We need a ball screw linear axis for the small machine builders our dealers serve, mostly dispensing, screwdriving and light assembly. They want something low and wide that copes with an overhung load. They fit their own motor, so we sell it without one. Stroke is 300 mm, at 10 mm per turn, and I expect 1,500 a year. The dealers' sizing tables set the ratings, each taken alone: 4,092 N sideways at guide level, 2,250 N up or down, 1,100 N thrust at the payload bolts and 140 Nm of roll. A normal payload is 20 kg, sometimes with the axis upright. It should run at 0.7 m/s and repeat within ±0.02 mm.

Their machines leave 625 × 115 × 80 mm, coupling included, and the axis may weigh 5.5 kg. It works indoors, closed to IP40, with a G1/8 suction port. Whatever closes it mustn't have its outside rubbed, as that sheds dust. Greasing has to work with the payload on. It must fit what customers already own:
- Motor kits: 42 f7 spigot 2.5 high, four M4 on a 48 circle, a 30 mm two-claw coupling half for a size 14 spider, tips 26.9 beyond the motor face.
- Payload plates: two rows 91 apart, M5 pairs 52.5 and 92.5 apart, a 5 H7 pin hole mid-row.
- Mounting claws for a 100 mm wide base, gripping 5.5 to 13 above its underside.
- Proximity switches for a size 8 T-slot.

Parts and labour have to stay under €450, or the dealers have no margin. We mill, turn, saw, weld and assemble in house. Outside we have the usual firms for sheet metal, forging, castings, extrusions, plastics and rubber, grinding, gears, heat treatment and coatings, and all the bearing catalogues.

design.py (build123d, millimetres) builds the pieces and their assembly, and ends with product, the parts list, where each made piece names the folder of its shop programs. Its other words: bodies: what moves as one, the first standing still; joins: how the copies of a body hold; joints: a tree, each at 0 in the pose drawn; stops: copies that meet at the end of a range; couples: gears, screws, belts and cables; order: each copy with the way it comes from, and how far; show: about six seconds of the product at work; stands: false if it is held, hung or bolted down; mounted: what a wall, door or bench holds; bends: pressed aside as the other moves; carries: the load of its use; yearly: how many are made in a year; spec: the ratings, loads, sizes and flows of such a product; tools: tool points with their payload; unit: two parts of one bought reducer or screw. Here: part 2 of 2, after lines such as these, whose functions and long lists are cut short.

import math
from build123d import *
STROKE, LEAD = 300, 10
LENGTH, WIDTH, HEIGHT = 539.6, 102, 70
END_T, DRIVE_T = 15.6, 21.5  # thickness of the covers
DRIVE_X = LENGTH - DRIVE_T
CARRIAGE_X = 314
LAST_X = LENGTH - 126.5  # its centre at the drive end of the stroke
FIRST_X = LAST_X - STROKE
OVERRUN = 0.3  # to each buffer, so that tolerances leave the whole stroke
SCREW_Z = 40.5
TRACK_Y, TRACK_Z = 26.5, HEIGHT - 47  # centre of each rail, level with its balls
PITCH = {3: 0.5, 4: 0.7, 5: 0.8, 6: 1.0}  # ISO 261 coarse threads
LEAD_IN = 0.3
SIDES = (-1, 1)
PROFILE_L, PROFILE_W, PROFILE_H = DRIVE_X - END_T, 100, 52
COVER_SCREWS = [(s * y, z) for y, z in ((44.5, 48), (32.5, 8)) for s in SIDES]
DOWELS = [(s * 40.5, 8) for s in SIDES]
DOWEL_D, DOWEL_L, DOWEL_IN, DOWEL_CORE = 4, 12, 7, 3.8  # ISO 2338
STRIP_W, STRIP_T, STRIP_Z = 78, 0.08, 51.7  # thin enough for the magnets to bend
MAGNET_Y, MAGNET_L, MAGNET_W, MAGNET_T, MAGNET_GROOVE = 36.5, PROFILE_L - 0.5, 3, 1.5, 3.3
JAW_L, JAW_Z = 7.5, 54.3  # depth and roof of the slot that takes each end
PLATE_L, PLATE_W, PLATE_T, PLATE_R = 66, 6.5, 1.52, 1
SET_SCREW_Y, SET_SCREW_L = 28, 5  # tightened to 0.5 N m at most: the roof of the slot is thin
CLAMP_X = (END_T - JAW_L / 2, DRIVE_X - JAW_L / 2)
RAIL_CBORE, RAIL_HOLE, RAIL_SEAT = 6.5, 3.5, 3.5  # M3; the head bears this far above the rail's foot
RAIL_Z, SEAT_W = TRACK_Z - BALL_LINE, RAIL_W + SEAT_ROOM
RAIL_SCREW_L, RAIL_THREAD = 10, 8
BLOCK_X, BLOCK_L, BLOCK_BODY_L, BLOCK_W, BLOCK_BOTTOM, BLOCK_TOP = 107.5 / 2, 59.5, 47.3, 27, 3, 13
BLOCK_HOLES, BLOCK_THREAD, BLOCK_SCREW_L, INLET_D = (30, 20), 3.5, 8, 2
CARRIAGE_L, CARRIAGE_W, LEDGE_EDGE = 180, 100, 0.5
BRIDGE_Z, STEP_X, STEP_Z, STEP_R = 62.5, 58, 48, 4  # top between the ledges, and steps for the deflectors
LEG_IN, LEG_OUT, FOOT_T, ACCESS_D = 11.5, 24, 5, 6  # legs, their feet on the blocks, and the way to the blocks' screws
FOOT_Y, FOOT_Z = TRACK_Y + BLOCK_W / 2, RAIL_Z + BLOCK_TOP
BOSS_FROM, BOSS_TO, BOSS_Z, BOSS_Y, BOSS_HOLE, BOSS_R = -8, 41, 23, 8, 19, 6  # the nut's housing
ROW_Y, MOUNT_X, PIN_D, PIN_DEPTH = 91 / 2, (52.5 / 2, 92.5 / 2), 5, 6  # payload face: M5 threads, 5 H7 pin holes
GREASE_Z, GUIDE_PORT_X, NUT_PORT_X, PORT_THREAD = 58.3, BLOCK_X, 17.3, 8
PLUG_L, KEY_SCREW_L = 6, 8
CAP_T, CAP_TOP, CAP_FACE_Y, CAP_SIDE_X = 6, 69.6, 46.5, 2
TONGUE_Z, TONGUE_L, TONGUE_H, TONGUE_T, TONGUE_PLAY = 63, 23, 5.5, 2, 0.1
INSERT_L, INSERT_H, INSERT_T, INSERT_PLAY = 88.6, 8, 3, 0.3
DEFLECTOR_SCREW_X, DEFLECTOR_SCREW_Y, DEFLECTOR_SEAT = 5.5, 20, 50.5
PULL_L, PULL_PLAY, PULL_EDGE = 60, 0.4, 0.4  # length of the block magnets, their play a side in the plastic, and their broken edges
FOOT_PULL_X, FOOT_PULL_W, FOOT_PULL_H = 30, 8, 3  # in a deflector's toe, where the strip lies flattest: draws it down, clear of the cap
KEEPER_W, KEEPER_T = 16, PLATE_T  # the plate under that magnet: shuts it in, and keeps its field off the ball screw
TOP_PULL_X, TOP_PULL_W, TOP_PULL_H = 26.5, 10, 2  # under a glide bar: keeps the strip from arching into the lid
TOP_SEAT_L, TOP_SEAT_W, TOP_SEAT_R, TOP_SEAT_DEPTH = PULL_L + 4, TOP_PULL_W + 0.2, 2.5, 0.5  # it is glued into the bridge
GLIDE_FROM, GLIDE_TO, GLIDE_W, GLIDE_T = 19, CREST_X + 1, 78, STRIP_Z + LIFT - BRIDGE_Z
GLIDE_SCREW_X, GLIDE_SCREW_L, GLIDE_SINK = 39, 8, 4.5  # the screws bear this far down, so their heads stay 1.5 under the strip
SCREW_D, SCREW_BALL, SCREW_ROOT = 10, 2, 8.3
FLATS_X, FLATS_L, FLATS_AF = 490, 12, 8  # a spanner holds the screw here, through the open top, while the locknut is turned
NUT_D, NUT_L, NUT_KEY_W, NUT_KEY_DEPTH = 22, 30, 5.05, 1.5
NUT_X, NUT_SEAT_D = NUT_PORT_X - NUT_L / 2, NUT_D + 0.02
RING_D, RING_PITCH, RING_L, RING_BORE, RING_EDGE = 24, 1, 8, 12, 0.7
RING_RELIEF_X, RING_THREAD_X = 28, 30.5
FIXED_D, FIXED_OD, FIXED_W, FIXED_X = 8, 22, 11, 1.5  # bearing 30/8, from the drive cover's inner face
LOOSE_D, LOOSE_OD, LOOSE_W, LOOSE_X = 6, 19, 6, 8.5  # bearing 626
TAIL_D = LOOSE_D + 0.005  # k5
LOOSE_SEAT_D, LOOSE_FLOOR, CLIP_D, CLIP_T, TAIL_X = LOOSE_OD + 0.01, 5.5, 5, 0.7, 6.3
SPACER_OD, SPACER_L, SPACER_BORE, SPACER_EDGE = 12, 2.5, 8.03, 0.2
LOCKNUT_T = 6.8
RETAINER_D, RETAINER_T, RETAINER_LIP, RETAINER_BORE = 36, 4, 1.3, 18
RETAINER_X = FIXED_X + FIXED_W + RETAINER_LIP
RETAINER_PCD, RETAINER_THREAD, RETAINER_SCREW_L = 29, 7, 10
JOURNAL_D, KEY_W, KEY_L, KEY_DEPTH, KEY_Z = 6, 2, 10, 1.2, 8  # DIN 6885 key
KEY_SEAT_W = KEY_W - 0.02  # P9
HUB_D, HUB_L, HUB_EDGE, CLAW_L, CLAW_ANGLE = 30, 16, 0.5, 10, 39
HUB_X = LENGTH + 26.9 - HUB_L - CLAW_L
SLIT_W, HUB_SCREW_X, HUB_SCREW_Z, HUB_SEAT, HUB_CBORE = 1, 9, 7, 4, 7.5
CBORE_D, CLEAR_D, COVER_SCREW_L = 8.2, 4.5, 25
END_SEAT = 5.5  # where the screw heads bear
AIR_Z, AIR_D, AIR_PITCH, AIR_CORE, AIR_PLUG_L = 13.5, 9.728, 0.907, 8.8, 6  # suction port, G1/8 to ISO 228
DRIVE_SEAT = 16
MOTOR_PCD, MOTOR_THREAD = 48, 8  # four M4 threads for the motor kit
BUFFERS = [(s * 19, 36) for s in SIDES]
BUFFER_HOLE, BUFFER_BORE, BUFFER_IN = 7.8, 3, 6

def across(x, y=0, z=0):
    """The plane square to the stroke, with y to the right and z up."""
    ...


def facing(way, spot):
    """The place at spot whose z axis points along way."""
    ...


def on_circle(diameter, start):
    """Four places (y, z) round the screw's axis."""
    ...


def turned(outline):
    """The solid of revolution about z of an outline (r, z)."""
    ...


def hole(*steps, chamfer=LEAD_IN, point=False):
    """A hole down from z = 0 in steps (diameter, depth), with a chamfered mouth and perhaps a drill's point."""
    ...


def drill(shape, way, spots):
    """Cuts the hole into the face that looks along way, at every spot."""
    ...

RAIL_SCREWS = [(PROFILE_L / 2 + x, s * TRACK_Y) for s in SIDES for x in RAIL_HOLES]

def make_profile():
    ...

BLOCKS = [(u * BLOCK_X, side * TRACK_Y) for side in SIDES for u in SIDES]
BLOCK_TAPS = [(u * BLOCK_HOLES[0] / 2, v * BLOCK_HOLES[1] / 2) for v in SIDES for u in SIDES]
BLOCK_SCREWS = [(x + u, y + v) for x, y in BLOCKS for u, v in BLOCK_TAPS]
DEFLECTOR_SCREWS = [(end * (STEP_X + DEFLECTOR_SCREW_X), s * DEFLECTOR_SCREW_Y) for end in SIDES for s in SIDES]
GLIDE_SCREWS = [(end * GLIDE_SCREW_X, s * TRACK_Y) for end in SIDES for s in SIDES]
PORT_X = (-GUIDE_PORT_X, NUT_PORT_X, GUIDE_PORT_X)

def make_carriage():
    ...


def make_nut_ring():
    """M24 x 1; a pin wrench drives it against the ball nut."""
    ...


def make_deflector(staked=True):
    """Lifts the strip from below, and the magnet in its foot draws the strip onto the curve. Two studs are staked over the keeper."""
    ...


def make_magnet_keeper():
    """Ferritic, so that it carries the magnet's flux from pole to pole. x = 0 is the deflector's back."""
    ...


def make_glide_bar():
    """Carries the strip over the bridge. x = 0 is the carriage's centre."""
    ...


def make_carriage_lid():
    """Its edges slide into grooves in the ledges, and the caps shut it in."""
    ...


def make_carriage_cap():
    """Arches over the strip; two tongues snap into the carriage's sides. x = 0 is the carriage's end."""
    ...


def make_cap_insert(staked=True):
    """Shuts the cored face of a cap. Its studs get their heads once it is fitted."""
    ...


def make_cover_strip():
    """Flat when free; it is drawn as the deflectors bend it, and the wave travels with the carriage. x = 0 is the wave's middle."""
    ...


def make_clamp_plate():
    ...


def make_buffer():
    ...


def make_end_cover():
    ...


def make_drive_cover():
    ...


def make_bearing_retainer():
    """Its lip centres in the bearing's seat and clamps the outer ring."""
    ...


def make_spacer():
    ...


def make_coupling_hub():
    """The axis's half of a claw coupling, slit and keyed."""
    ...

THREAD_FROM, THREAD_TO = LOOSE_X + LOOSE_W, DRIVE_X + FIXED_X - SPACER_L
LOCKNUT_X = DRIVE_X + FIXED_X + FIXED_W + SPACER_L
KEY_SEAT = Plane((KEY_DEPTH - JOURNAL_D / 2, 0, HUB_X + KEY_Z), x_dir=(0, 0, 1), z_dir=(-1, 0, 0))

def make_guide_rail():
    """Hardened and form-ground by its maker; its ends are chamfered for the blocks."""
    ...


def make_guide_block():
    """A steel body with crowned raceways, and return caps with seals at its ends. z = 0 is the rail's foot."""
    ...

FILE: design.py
def make_ball_screw():
    """Rolled, two starts, right-handed, bought with its ends machined; z is the product's x."""
    tail, groove, end = TAIL_D / 2, LOOSE_X - CLIP_T - 0.05, HUB_X + HUB_L - 0.5
    turns = int((FLATS_X - THREAD_FROM) // LEAD)
    last = THREAD_FROM + turns * LEAD
    with BuildSketch(Plane.XY.offset(THREAD_FROM)) as section:
        Circle(SCREW_D / 2)
        with PolarLocations(SCREW_ROOT / 2 + SCREW_BALL / 2, 2):
            Ellipse(SCREW_BALL / 2, 1.6 * SCREW_BALL, mode=Mode.SUBTRACT)
    turn = Solid.extrude_linear_with_rotation(section.sketch.face(), (0, 0, THREAD_FROM), (0, 0, LEAD), 360)
    with BuildPart() as screw:
        add(turned([(0, TAIL_X), (tail - LEAD_IN, TAIL_X), (tail, TAIL_X + LEAD_IN), (tail, groove), (CLIP_D / 2, groove), (CLIP_D / 2, LOOSE_X),
                    (tail, LOOSE_X), (tail, THREAD_FROM), (0, THREAD_FROM)]))
        add(turned([(0, last), (SCREW_D / 2 + 0.05, last), (SCREW_D / 2 + 0.05, THREAD_TO), (FIXED_D / 2, THREAD_TO), (FIXED_D / 2, HUB_X - LEAD_IN),
                    (FIXED_D / 2 - LEAD_IN, HUB_X), (JOURNAL_D / 2, HUB_X), (JOURNAL_D / 2, end - 0.5), (JOURNAL_D / 2 - 0.5, end), (0, end)]))
        with BuildSketch(KEY_SEAT):
            SlotOverall(KEY_L, KEY_SEAT_W)
        extrude(amount=KEY_W, mode=Mode.SUBTRACT)
        with Locations(*[(s * (FLATS_AF + SCREW_D) / 2, 0, FLATS_X + FLATS_L / 2) for s in SIDES]):
            Box(SCREW_D, SCREW_D, FLATS_L, mode=Mode.SUBTRACT)
        add(turn.fuse(*[Pos(0, 0, k * LEAD) * turn for k in range(1, turns)], glue=True), clean=False)
    return screw.part


def make_ball_nut():
    """Cylindrical, with a keyway below, a grease hole above and a wiper at each end."""
    r, bore = NUT_D / 2, SCREW_D / 2 + 0.1
    end = [(bore, 0.5), (r - 3.5, 0.5), (r - 3.5, 0), (r - LEAD_IN, 0), (r, LEAD_IN)]
    with BuildPart() as nut:
        with Locations(across(0).location):
            add(turned(end + [(u, NUT_L - z) for u, z in reversed(end)]))
        with BuildSketch(Plane.XY.offset(NUT_KEY_DEPTH - r)):
            with Locations((NUT_L / 2, 0)):
                SlotOverall(NUT_L / 2.5, NUT_KEY_W)
        extrude(amount=-r, mode=Mode.SUBTRACT)
        drill(hole((2.5, r), chamfer=0), (0, 0, 1), [(NUT_L / 2, 0, r)])
    return nut.part


def make_inner_ring(d, outside, width):
    with BuildPart() as ring:
        Cylinder(outside / 2, width, align=(Align.CENTER, Align.CENTER, Align.MIN))
        Hole(d / 2)
    return ring.part


def make_outer_ring(inner, outside, width):
    """With the balls and the seals, which lie a little below its faces."""
    r, rim = outside / 2, outside / 2 - 2
    end = [(inner / 2 + 0.2, 0.3), (rim, 0.3), (rim, 0), (r - 0.3, 0), (r, 0.3)]
    return turned(end + [(u, width - z) for u, z in reversed(end)])


def hex_socket(across_flats, z, depth):
    with BuildPart() as key:
        with BuildSketch(Plane.XY.offset(z)):
            RegularPolygon(across_flats / 2, 6, major_radius=False)
        extrude(amount=-depth)
    return key.part


def make_cap_screw(d, length):
    """ISO 4762."""
    head, key = {3: (5.5, 2.5), 4: (7, 3)}[d]
    with BuildPart() as screw:
        add(turned([(0, d), (head / 2 - 0.08 * d, d), (head / 2, 0.9 * d), (head / 2, 0), (d / 2, 0), (d / 2, 0.12 * d - length), (0.38 * d, -length), (0, -length)]))
        add(hex_socket(key, d, 0.55 * d), mode=Mode.SUBTRACT)
    return screw.part


def make_set_screw(d, length):
    """ISO 4026."""
    with BuildPart() as screw:
        add(turned([(0, 0), (d / 2, 0), (d / 2, 0.11 * d - length), (0.39 * d, -length), (0, -length)]))
        add(hex_socket(d / 2, 0, 0.39 * length), mode=Mode.SUBTRACT)
    return screw.part


def make_locknut():
    """ISO 4032 with a fine thread, M8 x 1."""
    with BuildPart() as nut:
        with BuildSketch():
            RegularPolygon(13 / 2, 6, major_radius=False)
            Circle(FIXED_D / 2, mode=Mode.SUBTRACT)
        extrude(amount=LOCKNUT_T)
        add(turned([(0, 0), (6.4, 0), (7.6, 0.8), (7.6, LOCKNUT_T - 0.8), (6.4, LOCKNUT_T), (0, LOCKNUT_T)]), mode=Mode.INTERSECT)
    return nut.part


def make_clip():
    """DIN 6799, size 5."""
    with BuildPart() as clip:
        with BuildSketch():
            Circle(11 / 2)
            Circle(CLIP_D / 2, mode=Mode.SUBTRACT)
            Rectangle(11, 4.1, align=(Align.MIN, Align.CENTER), mode=Mode.SUBTRACT)
        extrude(amount=CLIP_T)
    return clip.part


def make_dowel():
    with BuildPart() as dowel:
        Cylinder(DOWEL_D / 2, DOWEL_L, align=(Align.CENTER, Align.CENTER, Align.MIN))
        chamfer(dowel.edges().filter_by(GeomType.CIRCLE), 0.4)
    return dowel.part


def make_block_magnet(width, height):
    with BuildPart() as magnet:
        Box(width, PULL_L, height, align=(Align.CENTER, Align.CENTER, Align.MIN))
        chamfer(magnet.edges(), PULL_EDGE)
    return magnet.part


def make_key():
    with BuildPart() as key:
        with BuildSketch():
            SlotOverall(KEY_L, KEY_W)
        extrude(amount=KEY_W)
    return key.part


def make_magnet_strip():
    with BuildPart() as strip:
        Box(MAGNET_L, MAGNET_W, MAGNET_T, align=(Align.CENTER, Align.CENTER, Align.MAX))
    return strip.part


def make_air_plug():
    with BuildPart() as plug:
        Cylinder(AIR_D / 2, AIR_PLUG_L, align=(Align.CENTER, Align.CENTER, Align.MAX))
        chamfer(plug.edges().filter_by(GeomType.CIRCLE), 0.4)
        Box(7, 1.2, 3, mode=Mode.SUBTRACT)
    return plug.part


if __name__ == "__main__":
    DOWN, FORE, AFT = (0, 0, -1), (1, 0, 0), (-1, 0, 0)
    middle, slide = END_T + PROFILE_L / 2, Location((CARRIAGE_X, 0, 0))
    half_turn = {-1: Rot(0, 0, 180), 1: Rot(0, 0, 0)}
    ends = [slide * half_turn[s] for s in SIDES]
    shaft = across(0, 0, SCREW_Z).location * Rot(0, 0, -CLAW_ANGLE)
    buffer_x = ((END_T - BUFFER_IN, FORE), (DRIVE_X - JAW_L + BUFFER_IN, AFT))
    dowel_x = (END_T + DOWEL_IN - DOWEL_L, DRIVE_X - DOWEL_IN)
    screw_x = ((END_SEAT, AFT), (DRIVE_X + DRIVE_SEAT, FORE))

    rail, block, keeper = make_guide_rail(), make_guide_block(), make_magnet_keeper()
    cap, insert, deflector, plate = make_carriage_cap(), make_cap_insert(), make_deflector(), make_clamp_plate()
    buffer, spacer, magnet_strip = make_buffer(), make_spacer(), make_magnet_strip()
    dowel, glide_bar, glide_screw = make_dowel(), make_glide_bar(), make_cap_screw(3, GLIDE_SCREW_L)
    foot_magnet, top_magnet = make_block_magnet(FOOT_PULL_W, FOOT_PULL_H), make_block_magnet(TOP_PULL_W, TOP_PULL_H)
    cover_screw, rail_screw = make_cap_screw(4, COVER_SCREW_L), make_cap_screw(3, RAIL_SCREW_L)
    block_screw, deflector_screw, retainer_screw = make_cap_screw(3, BLOCK_SCREW_L), make_cap_screw(3, 8), make_cap_screw(3, RETAINER_SCREW_L)
    set_screw, grease_plug = make_set_screw(4, SET_SCREW_L), make_set_screw(6, PLUG_L)

    assembly = Compound(children=[
        Pos(END_T, 0, 0) * make_profile(),  # Profile-1
        *[Pos(middle, s * TRACK_Y, RAIL_Z) * rail for s in SIDES],  # Guide rail
        *[Pos(END_T + x, y, RAIL_Z + RAIL_SEAT) * rail_screw for x, y in RAIL_SCREWS],  # Rail screw
        *[Pos(middle, s * MAGNET_Y, STRIP_Z) * magnet_strip for s in SIDES],  # Magnet strip
        *[across(x, y, z).location * dowel for x in dowel_x for y, z in DOWELS],  # Dowel
        Location() * make_end_cover(),  # End cover-1
        Pos(DRIVE_X, 0, 0) * make_drive_cover(),  # Drive cover-1
        *[facing(way, (x, y, z)) * cover_screw for x, way in screw_x for y, z in COVER_SCREWS],  # Cover screw
        *[facing(way, (x, y, z)) * buffer for x, way in buffer_x for y, z in BUFFERS],  # Buffer
        Plane((0.7, 0, AIR_Z), x_dir=(0, 1, 0), z_dir=AFT).location * make_air_plug(),  # Air plug-1
        slide * make_cover_strip(),  # Cover strip-1
        *[Pos(x, 0, STRIP_Z + STRIP_T) * plate for x in CLAMP_X],  # Clamp plate
        *[Pos(x, s * SET_SCREW_Y, STRIP_Z + STRIP_T + PLATE_T + SET_SCREW_L) * set_screw for x in CLAMP_X for s in SIDES],  # Strip screw
        shaft * make_ball_screw(),  # Ball screw-1
        shaft * Pos(0, 0, LOOSE_X) * make_inner_ring(LOOSE_D, 10.2, LOOSE_W),  # Floating bearing inner-1
        shaft * Pos(0, 0, LOOSE_X) * make_outer_ring(10.2, LOOSE_OD, LOOSE_W),  # Floating bearing outer-1
        shaft * Pos(0, 0, LOOSE_X - CLIP_T) * make_clip(),  # Clip-1
        shaft * Pos(0, 0, DRIVE_X + FIXED_X) * make_inner_ring(FIXED_D, 12.4, FIXED_W),  # Fixed bearing inner-1
        shaft * Pos(0, 0, DRIVE_X + FIXED_X) * make_outer_ring(12.4, FIXED_OD, FIXED_W),  # Fixed bearing outer-1
        *[shaft * Pos(0, 0, x) * spacer for x in (THREAD_TO, LOCKNUT_X - SPACER_L)],  # Spacer
        shaft * Pos(0, 0, LOCKNUT_X) * make_locknut(),  # Locknut-1
        across(DRIVE_X + RETAINER_X, 0, SCREW_Z).location * make_bearing_retainer(),  # Bearing retainer-1
        *[facing(FORE, (DRIVE_X + RETAINER_X + RETAINER_T, y, z)) * retainer_screw for y, z in on_circle(RETAINER_PCD, 45)],  # Retainer screw
        shaft * KEY_SEAT.location * make_key(),  # Key-1
        shaft * Pos(0, 0, HUB_X) * make_coupling_hub(),  # Coupling hub-1
        shaft * facing((0, 1, 0), (HUB_SCREW_X, HUB_SEAT, HUB_X + HUB_SCREW_Z)) * make_cap_screw(4, 12),  # Hub screw-1
        slide * make_carriage(),  # Carriage-1
        *[slide * Pos(x, y, RAIL_Z) * block for x, y in BLOCKS],  # Guide block
        *[slide * Pos(x, y, FOOT_Z + FOOT_T) * block_screw for x, y in BLOCK_SCREWS],  # Block screw
        slide * Pos(NUT_X, 0, SCREW_Z) * make_ball_nut(),  # Ball nut-1
        slide * across(NUT_X + NUT_L, 0, SCREW_Z).location * make_nut_ring(),  # Nut ring-1
        slide * facing(DOWN, (NUT_PORT_X, 0, SCREW_Z - NUT_D / 2 + NUT_KEY_DEPTH - KEY_SCREW_L)) * make_set_screw(5, KEY_SCREW_L),  # Key screw-1
        *[slide * facing((0, s, 0), (x, s * (CARRIAGE_W / 2 - 0.2), GREASE_Z)) * grease_plug for s in SIDES for x in PORT_X],  # Grease plug
        *[end * Pos(STEP_X, 0, 0) * deflector for end in ends],  # Deflector
        *[end * Pos(STEP_X + FOOT_PULL_X, 0, STEP_Z) * foot_magnet for end in ends],  # Deflector magnet
        *[end * Pos(STEP_X, 0, STEP_Z - KEEPER_T) * keeper for end in ends],  # Magnet keeper
        *[slide * Pos(x, y, DEFLECTOR_SEAT) * deflector_screw for x, y in DEFLECTOR_SCREWS],  # Deflector screw
        *[end * Pos(0, 0, BRIDGE_Z) * glide_bar for end in ends],  # Glide bar
        *[end * Pos(TOP_PULL_X, 0, BRIDGE_Z - TOP_SEAT_DEPTH) * top_magnet for end in ends],  # Glide magnet
        *[slide * Pos(x, y, BRIDGE_Z + GLIDE_T - GLIDE_SINK) * glide_screw for x, y in GLIDE_SCREWS],  # Glide screw
        slide * make_carriage_lid(),  # Carriage lid-1
        *[end * Pos(CARRIAGE_L / 2, 0, 0) * cap for end in ends],  # Carriage cap
        *[end * Pos(CARRIAGE_L / 2 + CAP_T - INSERT_T, 0, TONGUE_Z) * insert for end in ends],  # Cap insert
    ])


def copies(name, *numbers):
    """Copies 1 to n of a piece, or those from one number to another."""
    first, last = numbers if len(numbers) == 2 else (1, numbers[0])
    return [f"{name}-{k}" for k in range(first, last + 1)]


def put(names, way, travel):
    return {"put": [names] if isinstance(names, str) else names, "from": way, "travel": travel}


def made(name, material, finish, **more):
    return {name: {"folder": name.lower().replace(" ", "_"), "material": material, "finish": finish, **more}}


def thread(male, d, pitch, start, end, x=0, y=0):
    return {"male": male, "d": d, "pitch": pitch, "from": [x, y, start], "to": [x, y, end]}


GUIDE_SET = ("miniature profile rail linear guide, size 12, precision class, light preload: rail 500 long with two extra-long ball blocks, "
             "C 5.8 kN and C0 10.8 kN each, sealed, greased from the top")
SCREW_SET = "ball screw 10x10, rolled, class 7, with machined ends, spanner flats and a cylindrical nut"
FIXED_BEARING = "double-row angular contact ball bearing 30/8-2RS, 8x22x11"
SILVER, ANODISED, BLACK = "#d4d5d7 paint", "anodised aluminium", "#2b2b2d plastic"
TURNS = 360 / LEAD
TRAVEL = [FIRST_X - OVERRUN - CARRIAGE_X, LAST_X + OVERRUN - CARRIAGE_X]

product = {
    "name": "Wide ball screw linear axis, 100 mm, 300 mm stroke",
    "yearly": 1500,
    "pieces": {
        **made("Profile", "aluminium 6063-T6", ANODISED),
        **made("End cover", "aluminium A356", SILVER),
        **made("Drive cover", "aluminium A356", SILVER),
        **made("Buffer", "TPU", "black rubber"),
        **made("Cover strip", "stainless spring steel 301", "stainless steel", flexible=True),
        **made("Clamp plate", "stainless steel 304", "stainless steel"),
        **made("Spacer", "free-cutting steel 11SMnPb30", "blackened steel"),
        **made("Bearing retainer", "free-cutting steel 11SMnPb30", "blackened steel"),
        **made("Coupling hub", "aluminium 7075-T6", "aluminium"),
        **made("Carriage", "aluminium 6061-T6", ANODISED,
               threads=[{"male": False, "d": RING_D, "pitch": RING_PITCH, "from": [BOSS_TO, 0, SCREW_Z], "to": [RING_THREAD_X, 0, SCREW_Z]}]),
        **made("Nut ring", "free-cutting steel 11SMnPb30", "blackened steel", threads=[thread(True, RING_D, RING_PITCH, 0, RING_L)]),
        **made("Deflector", "acetal (POM)", "white plastic", set=True),
        **made("Magnet keeper", "stainless steel 430", "stainless steel"),
        **made("Glide bar", "acetal (POM)", "white plastic"),
        **made("Carriage lid", "PC-ABS", BLACK),
        **made("Carriage cap", "PA6-GF30", BLACK),
        **made("Cap insert", "ABS", "#1f80c8 plastic", set=True),
        "Guide rail": {"bought": GUIDE_SET, "material": "steel", "finish": "steel", "grams": 325},
        "Guide block": {"bought": GUIDE_SET, "material": "steel", "finish": "steel", "grams": 70,
                        "threads": [thread(False, 3, PITCH[3], BLOCK_TOP, BLOCK_TOP - BLOCK_THREAD, x, y) for x, y in BLOCK_TAPS]},
        "Ball screw": {"bought": SCREW_SET, "material": "steel", "finish": "steel", "grams": 270, "threads": [thread(True, FIXED_D, 1, LOCKNUT_X - 1, HUB_X)]},
        "Ball nut": {"bought": SCREW_SET, "material": "steel", "finish": "steel", "grams": 65},
        "Fixed bearing inner": {"bought": FIXED_BEARING, "material": "steel", "finish": "steel", "grams": 5},
        "Fixed bearing outer": {"bought": FIXED_BEARING, "material": "steel", "finish": "steel", "grams": 15},
        "Floating bearing inner": {"bought": "BEARING 626"},
        "Floating bearing outer": {"bought": "BEARING 626"},
        "Clip": {"bought": f"DIN6799 {CLIP_D}"},
        "Locknut": {"bought": "ISO4032 M8x1"},
        "Key": {"bought": "parallel key DIN 6885 A 2x2x10", "material": "steel", "finish": "steel", "grams": 0.3},
        "Dowel": {"bought": f"ISO2338 {DOWEL_D}x{DOWEL_L}"},
        "Cover screw": {"bought": f"ISO4762 M4x{COVER_SCREW_L}", "finish": "stainless steel"},
        "Rail screw": {"bought": f"ISO4762 M3x{RAIL_SCREW_L}"},
        "Block screw": {"bought": f"ISO4762 M3x{BLOCK_SCREW_L}"},
        "Retainer screw": {"bought": f"ISO4762 M3x{RETAINER_SCREW_L}", "finish": "stainless steel"},
        "Deflector screw": {"bought": "ISO4762 M3x8"},
        "Glide screw": {"bought": f"ISO4762 M3x{GLIDE_SCREW_L}"},
        "Hub screw": {"bought": "ISO4762 M4x12", "finish": "stainless steel"},
        "Strip screw": {"bought": f"ISO4026 M4x{SET_SCREW_L}", "finish": "blackened steel"},
        "Key screw": {"bought": f"ISO4026 M5x{KEY_SCREW_L}"},
        "Grease plug": {"bought": f"ISO4026 M6x{PLUG_L}", "finish": "stainless steel"},
        "Deflector magnet": {"bought": f"neodymium block magnet N42, {PULL_L}x{FOOT_PULL_W}x{FOOT_PULL_H}, six poles along its length, epoxy coated",
                             "material": "steel", "finish": "black paint", "grams": 10.8},
        "Glide magnet": {"bought": f"neodymium block magnet N42, {PULL_L}x{TOP_PULL_W}x{TOP_PULL_H}, two poles a face, epoxy coated",
                         "material": "steel", "finish": "black paint", "grams": 9},
        "Magnet strip": {"bought": "bonded ferrite magnet strip 3 x 1.5, cut to length", "material": "rubber", "finish": "dark grey rubber", "grams": 8},
        "Air plug": {"bought": "slotted taper plug R1/8", "material": "PA6", "finish": "#1f80c8 plastic", "grams": 0.5,
                     "threads": [thread(True, AIR_D, AIR_PITCH, 0, -AIR_PLUG_L)]},
    },
    "bodies": {
        "frame": ["Profile-1"],
        "screw": ["Ball screw-1", "Floating bearing inner-1", "Fixed bearing inner-1", "Clip-1", *copies("Spacer", 2), "Locknut-1",
                  "Key-1", "Coupling hub-1", "Hub screw-1"],
        "carriage": ["Carriage-1", *copies("Guide block", 4), *copies("Block screw", 16), "Ball nut-1", "Nut ring-1", "Key screw-1", *copies("Magnet keeper", 2),
                     *copies("Grease plug", 6), *copies("Deflector", 2), *copies("Deflector magnet", 2), *copies("Deflector screw", 4),
                     *copies("Glide bar", 2), *copies("Glide magnet", 2), *copies("Glide screw", 4),
                     "Carriage lid-1", *copies("Carriage cap", 2), *copies("Cap insert", 2)],
    },
    "joins": [
        *[[name, "Profile-1", "press"] for name in copies("Dowel", 4)],
        *[[name, "Profile-1", "glue"] for name in copies("Magnet strip", 2)],
        # Once both rails are tight, epoxy fills the gaps beside them, so that the seats' flanks take the sideways load
        *[[name, "Profile-1", "glue"] for name in copies("Guide rail", 2)],
        *[[name, "Cover strip-1", "magnet"] for name in copies("Magnet strip", 2)],
        *[[name, "End cover-1", "snap"] for name in copies("Buffer", 2)],
        *[[name, "Drive cover-1", "snap"] for name in copies("Buffer", 3, 4)],
        ["Floating bearing inner-1", "Ball screw-1", "press"],
        ["Key-1", "Ball screw-1", "press"],
        ["Coupling hub-1", "Ball screw-1", "clamp"],
        *[[name, "Carriage-1", "glue"] for name in copies("Glide magnet", 2)],
        *[[f"Deflector-{k}", f"Magnet keeper-{k}", "stake"] for k in (1, 2)],
        *[[f"Cap insert-{k}", f"Carriage cap-{k}", "stake"] for k in (1, 2)],
        *[[name, "Carriage-1", "snap"] for name in copies("Carriage cap", 2)],
    ],
    "joints": [
        {"name": "stroke", "type": "slide", "on": "frame", "moves": "carriage", "at": [CARRIAGE_X, 0, TRACK_Z], "axis": [1, 0, 0],
         "range": TRAVEL},
        {"name": "input", "type": "hinge", "on": "frame", "moves": "screw", "at": [DRIVE_X + FIXED_X + FIXED_W / 2, 0, SCREW_Z], "axis": [1, 0, 0]},
    ],
    "couples": [{"follows": "input", "drive": "stroke", "ratio": -TURNS, "between": ["Ball screw-1", "Ball nut-1"], "unit": True}],
    "stops": [
        {"joint": "stroke", "at": TRAVEL[0], "between": ["Carriage-1", "Buffer-1"]},
        {"joint": "stroke", "at": TRAVEL[1], "between": ["Carriage-1", "Buffer-3"]},
    ],
    "bends": [["Cover strip-1", name] for name in copies("Deflector", 2) + copies("Glide bar", 2)],
    "tools": [{"on": "Carriage-1", "at": [CARRIAGE_X, 0, HEIGHT], "payload_kg": 20}],
    "order": [
        {"put": ["Profile-1"]},
        put(copies("Guide rail", 2), [0, 0, 1], 40),
        # The near rail is pushed against its flank and tightened; the far one is only snugged, and tightened as the carriage is run along
        put(copies("Rail screw", len(RAIL_SCREWS)), [0, 0, 1], 50),
        put(copies("Magnet strip", 2), [0, 0, 1], 10),
        put(copies("Dowel", 2), [-1, 0, 0], 15),
        put(copies("Dowel", 3, 4), [1, 0, 0], 15),
        *[{"group": f"ramp {k}", "steps": [{"put": [f"Deflector-{k}"]}, put(f"Deflector magnet-{k}", [0, 0, -1], 15), put(f"Magnet keeper-{k}", [0, 0, -1], 15)]}
          for k in (1, 2)],
        {"group": "slide", "steps": [
            {"put": ["Carriage-1"]},
            put(copies("Guide block", 4), [0, 0, -1], 20),
            put(copies("Block screw", 16), [0, 0, 1], 45),
            put(["Ball screw-1", "Ball nut-1"], [1, 0, 0], 420),
            put("Key screw-1", [0, 0, -1], 20),
            put("Nut ring-1", [1, 0, 0], 220),
            put(copies("Glide magnet", 2), [0, 0, 1], 30),
            put(copies("Glide bar", 2), [0, 0, 1], 30),
            *[put(f"@ramp {k}", [0, 0, 1], 30) for k in (1, 2)],
            put(copies("Deflector screw", 4) + copies("Glide screw", 4), [0, 0, 1], 30),
            put(copies("Grease plug", 3), [0, -1, 0], 10),
            put(copies("Grease plug", 4, 6), [0, 1, 0], 10),
        ]},
        # The blocks come on plastic transit rails, which the steel ones push out
        put("@slide", [1, 0, 0], 530),
        put("Spacer-1", [1, 0, 0], 45),
        {"group": "drive end", "steps": [
            {"put": ["Drive cover-1"]},
            put(copies("Buffer", 3, 4), [-1, 0, 0], 15),
            put(["Fixed bearing inner-1", "Fixed bearing outer-1"], [1, 0, 0], 30),
            put("Bearing retainer-1", [1, 0, 0], 15),
            put(copies("Retainer screw", 4), [1, 0, 0], 20),
        ]},
        put("@drive end", [1, 0, 0], 65),
        put(copies("Cover screw", 5, 8), [1, 0, 0], 35),
        put("Spacer-2", [1, 0, 0], 30),
        # The top is still open for the spanner on the screw's flats
        put("Locknut-1", [1, 0, 0], 25),
        {"put": ["Cover strip-1"], "path": [[-JAW_L, 0, 0], [0, 0, 30]]},
        put("Carriage lid-1", [-1, 0, 0], 190),
        *[step for k, way in ((1, -1), (2, 1)) for step in (
            {"group": f"cap {k}", "steps": [{"put": [f"Carriage cap-{k}"]}, put(f"Cap insert-{k}", [way, 0, 0], 10)]},
            put(f"@cap {k}", [way, 0, 0], 30))],
        put(["Floating bearing inner-1", "Floating bearing outer-1"], [-1, 0, 0], 20),
        put("Clip-1", [0, -math.cos(math.radians(CLAW_ANGLE)), math.sin(math.radians(CLAW_ANGLE))], 12),
        {"group": "idle end", "steps": [{"put": ["End cover-1"]}, put(copies("Buffer", 2), [1, 0, 0], 15), put("Air plug-1", [-1, 0, 0], 10)]},
        put("@idle end", [-1, 0, 0], 30),
        put(copies("Cover screw", 4), [-1, 0, 0], 35),
        put("Clamp plate-1", [1, 0, 0], 12),
        put("Clamp plate-2", [-1, 0, 0], 12),
        put(copies("Strip screw", 4), [0, 0, 1], 20),
        put("Key-1", [0, -math.cos(math.radians(CLAW_ANGLE)), math.sin(math.radians(CLAW_ANGLE))], 10),
        put("Coupling hub-1", [1, 0, 0], 25),
        put("Hub screw-1", [0, math.sin(math.radians(CLAW_ANGLE)), math.cos(math.radians(CLAW_ANGLE))], 25),
    ],
    "show": [
        {"move": {"stroke": LAST_X - CARRIAGE_X}, "seconds": 1.2},
        {"move": {"stroke": FIRST_X - CARRIAGE_X}, "seconds": 2.8},
        {"move": {"stroke": 0}, "seconds": 2},
    ],
    "stands": False,
    "mounted": ["Profile-1"],
    "carries": [{"on": ["Carriage-1"], "newtons": 2250}],
    "spec": {
        "size": [HUB_X + HUB_L + CLAW_L, WIDTH, HEIGHT],
        "grams": 4749,
        "mates": [["Drive cover-1", f"PCD {MOTOR_PCD}"], ["End cover-1", "G1/8"], ["Carriage-1", "M5"]],
        "loads": [{"on": "Carriage-1", "newtons": 4092, "way": [0, 1, 0], "at": [CARRIAGE_X, 0, TRACK_Z]},
                  {"on": "Carriage-1", "newtons": 1100, "way": [1, 0, 0], "at": [CARRIAGE_X, ROW_Y, HEIGHT]}],
    },
}
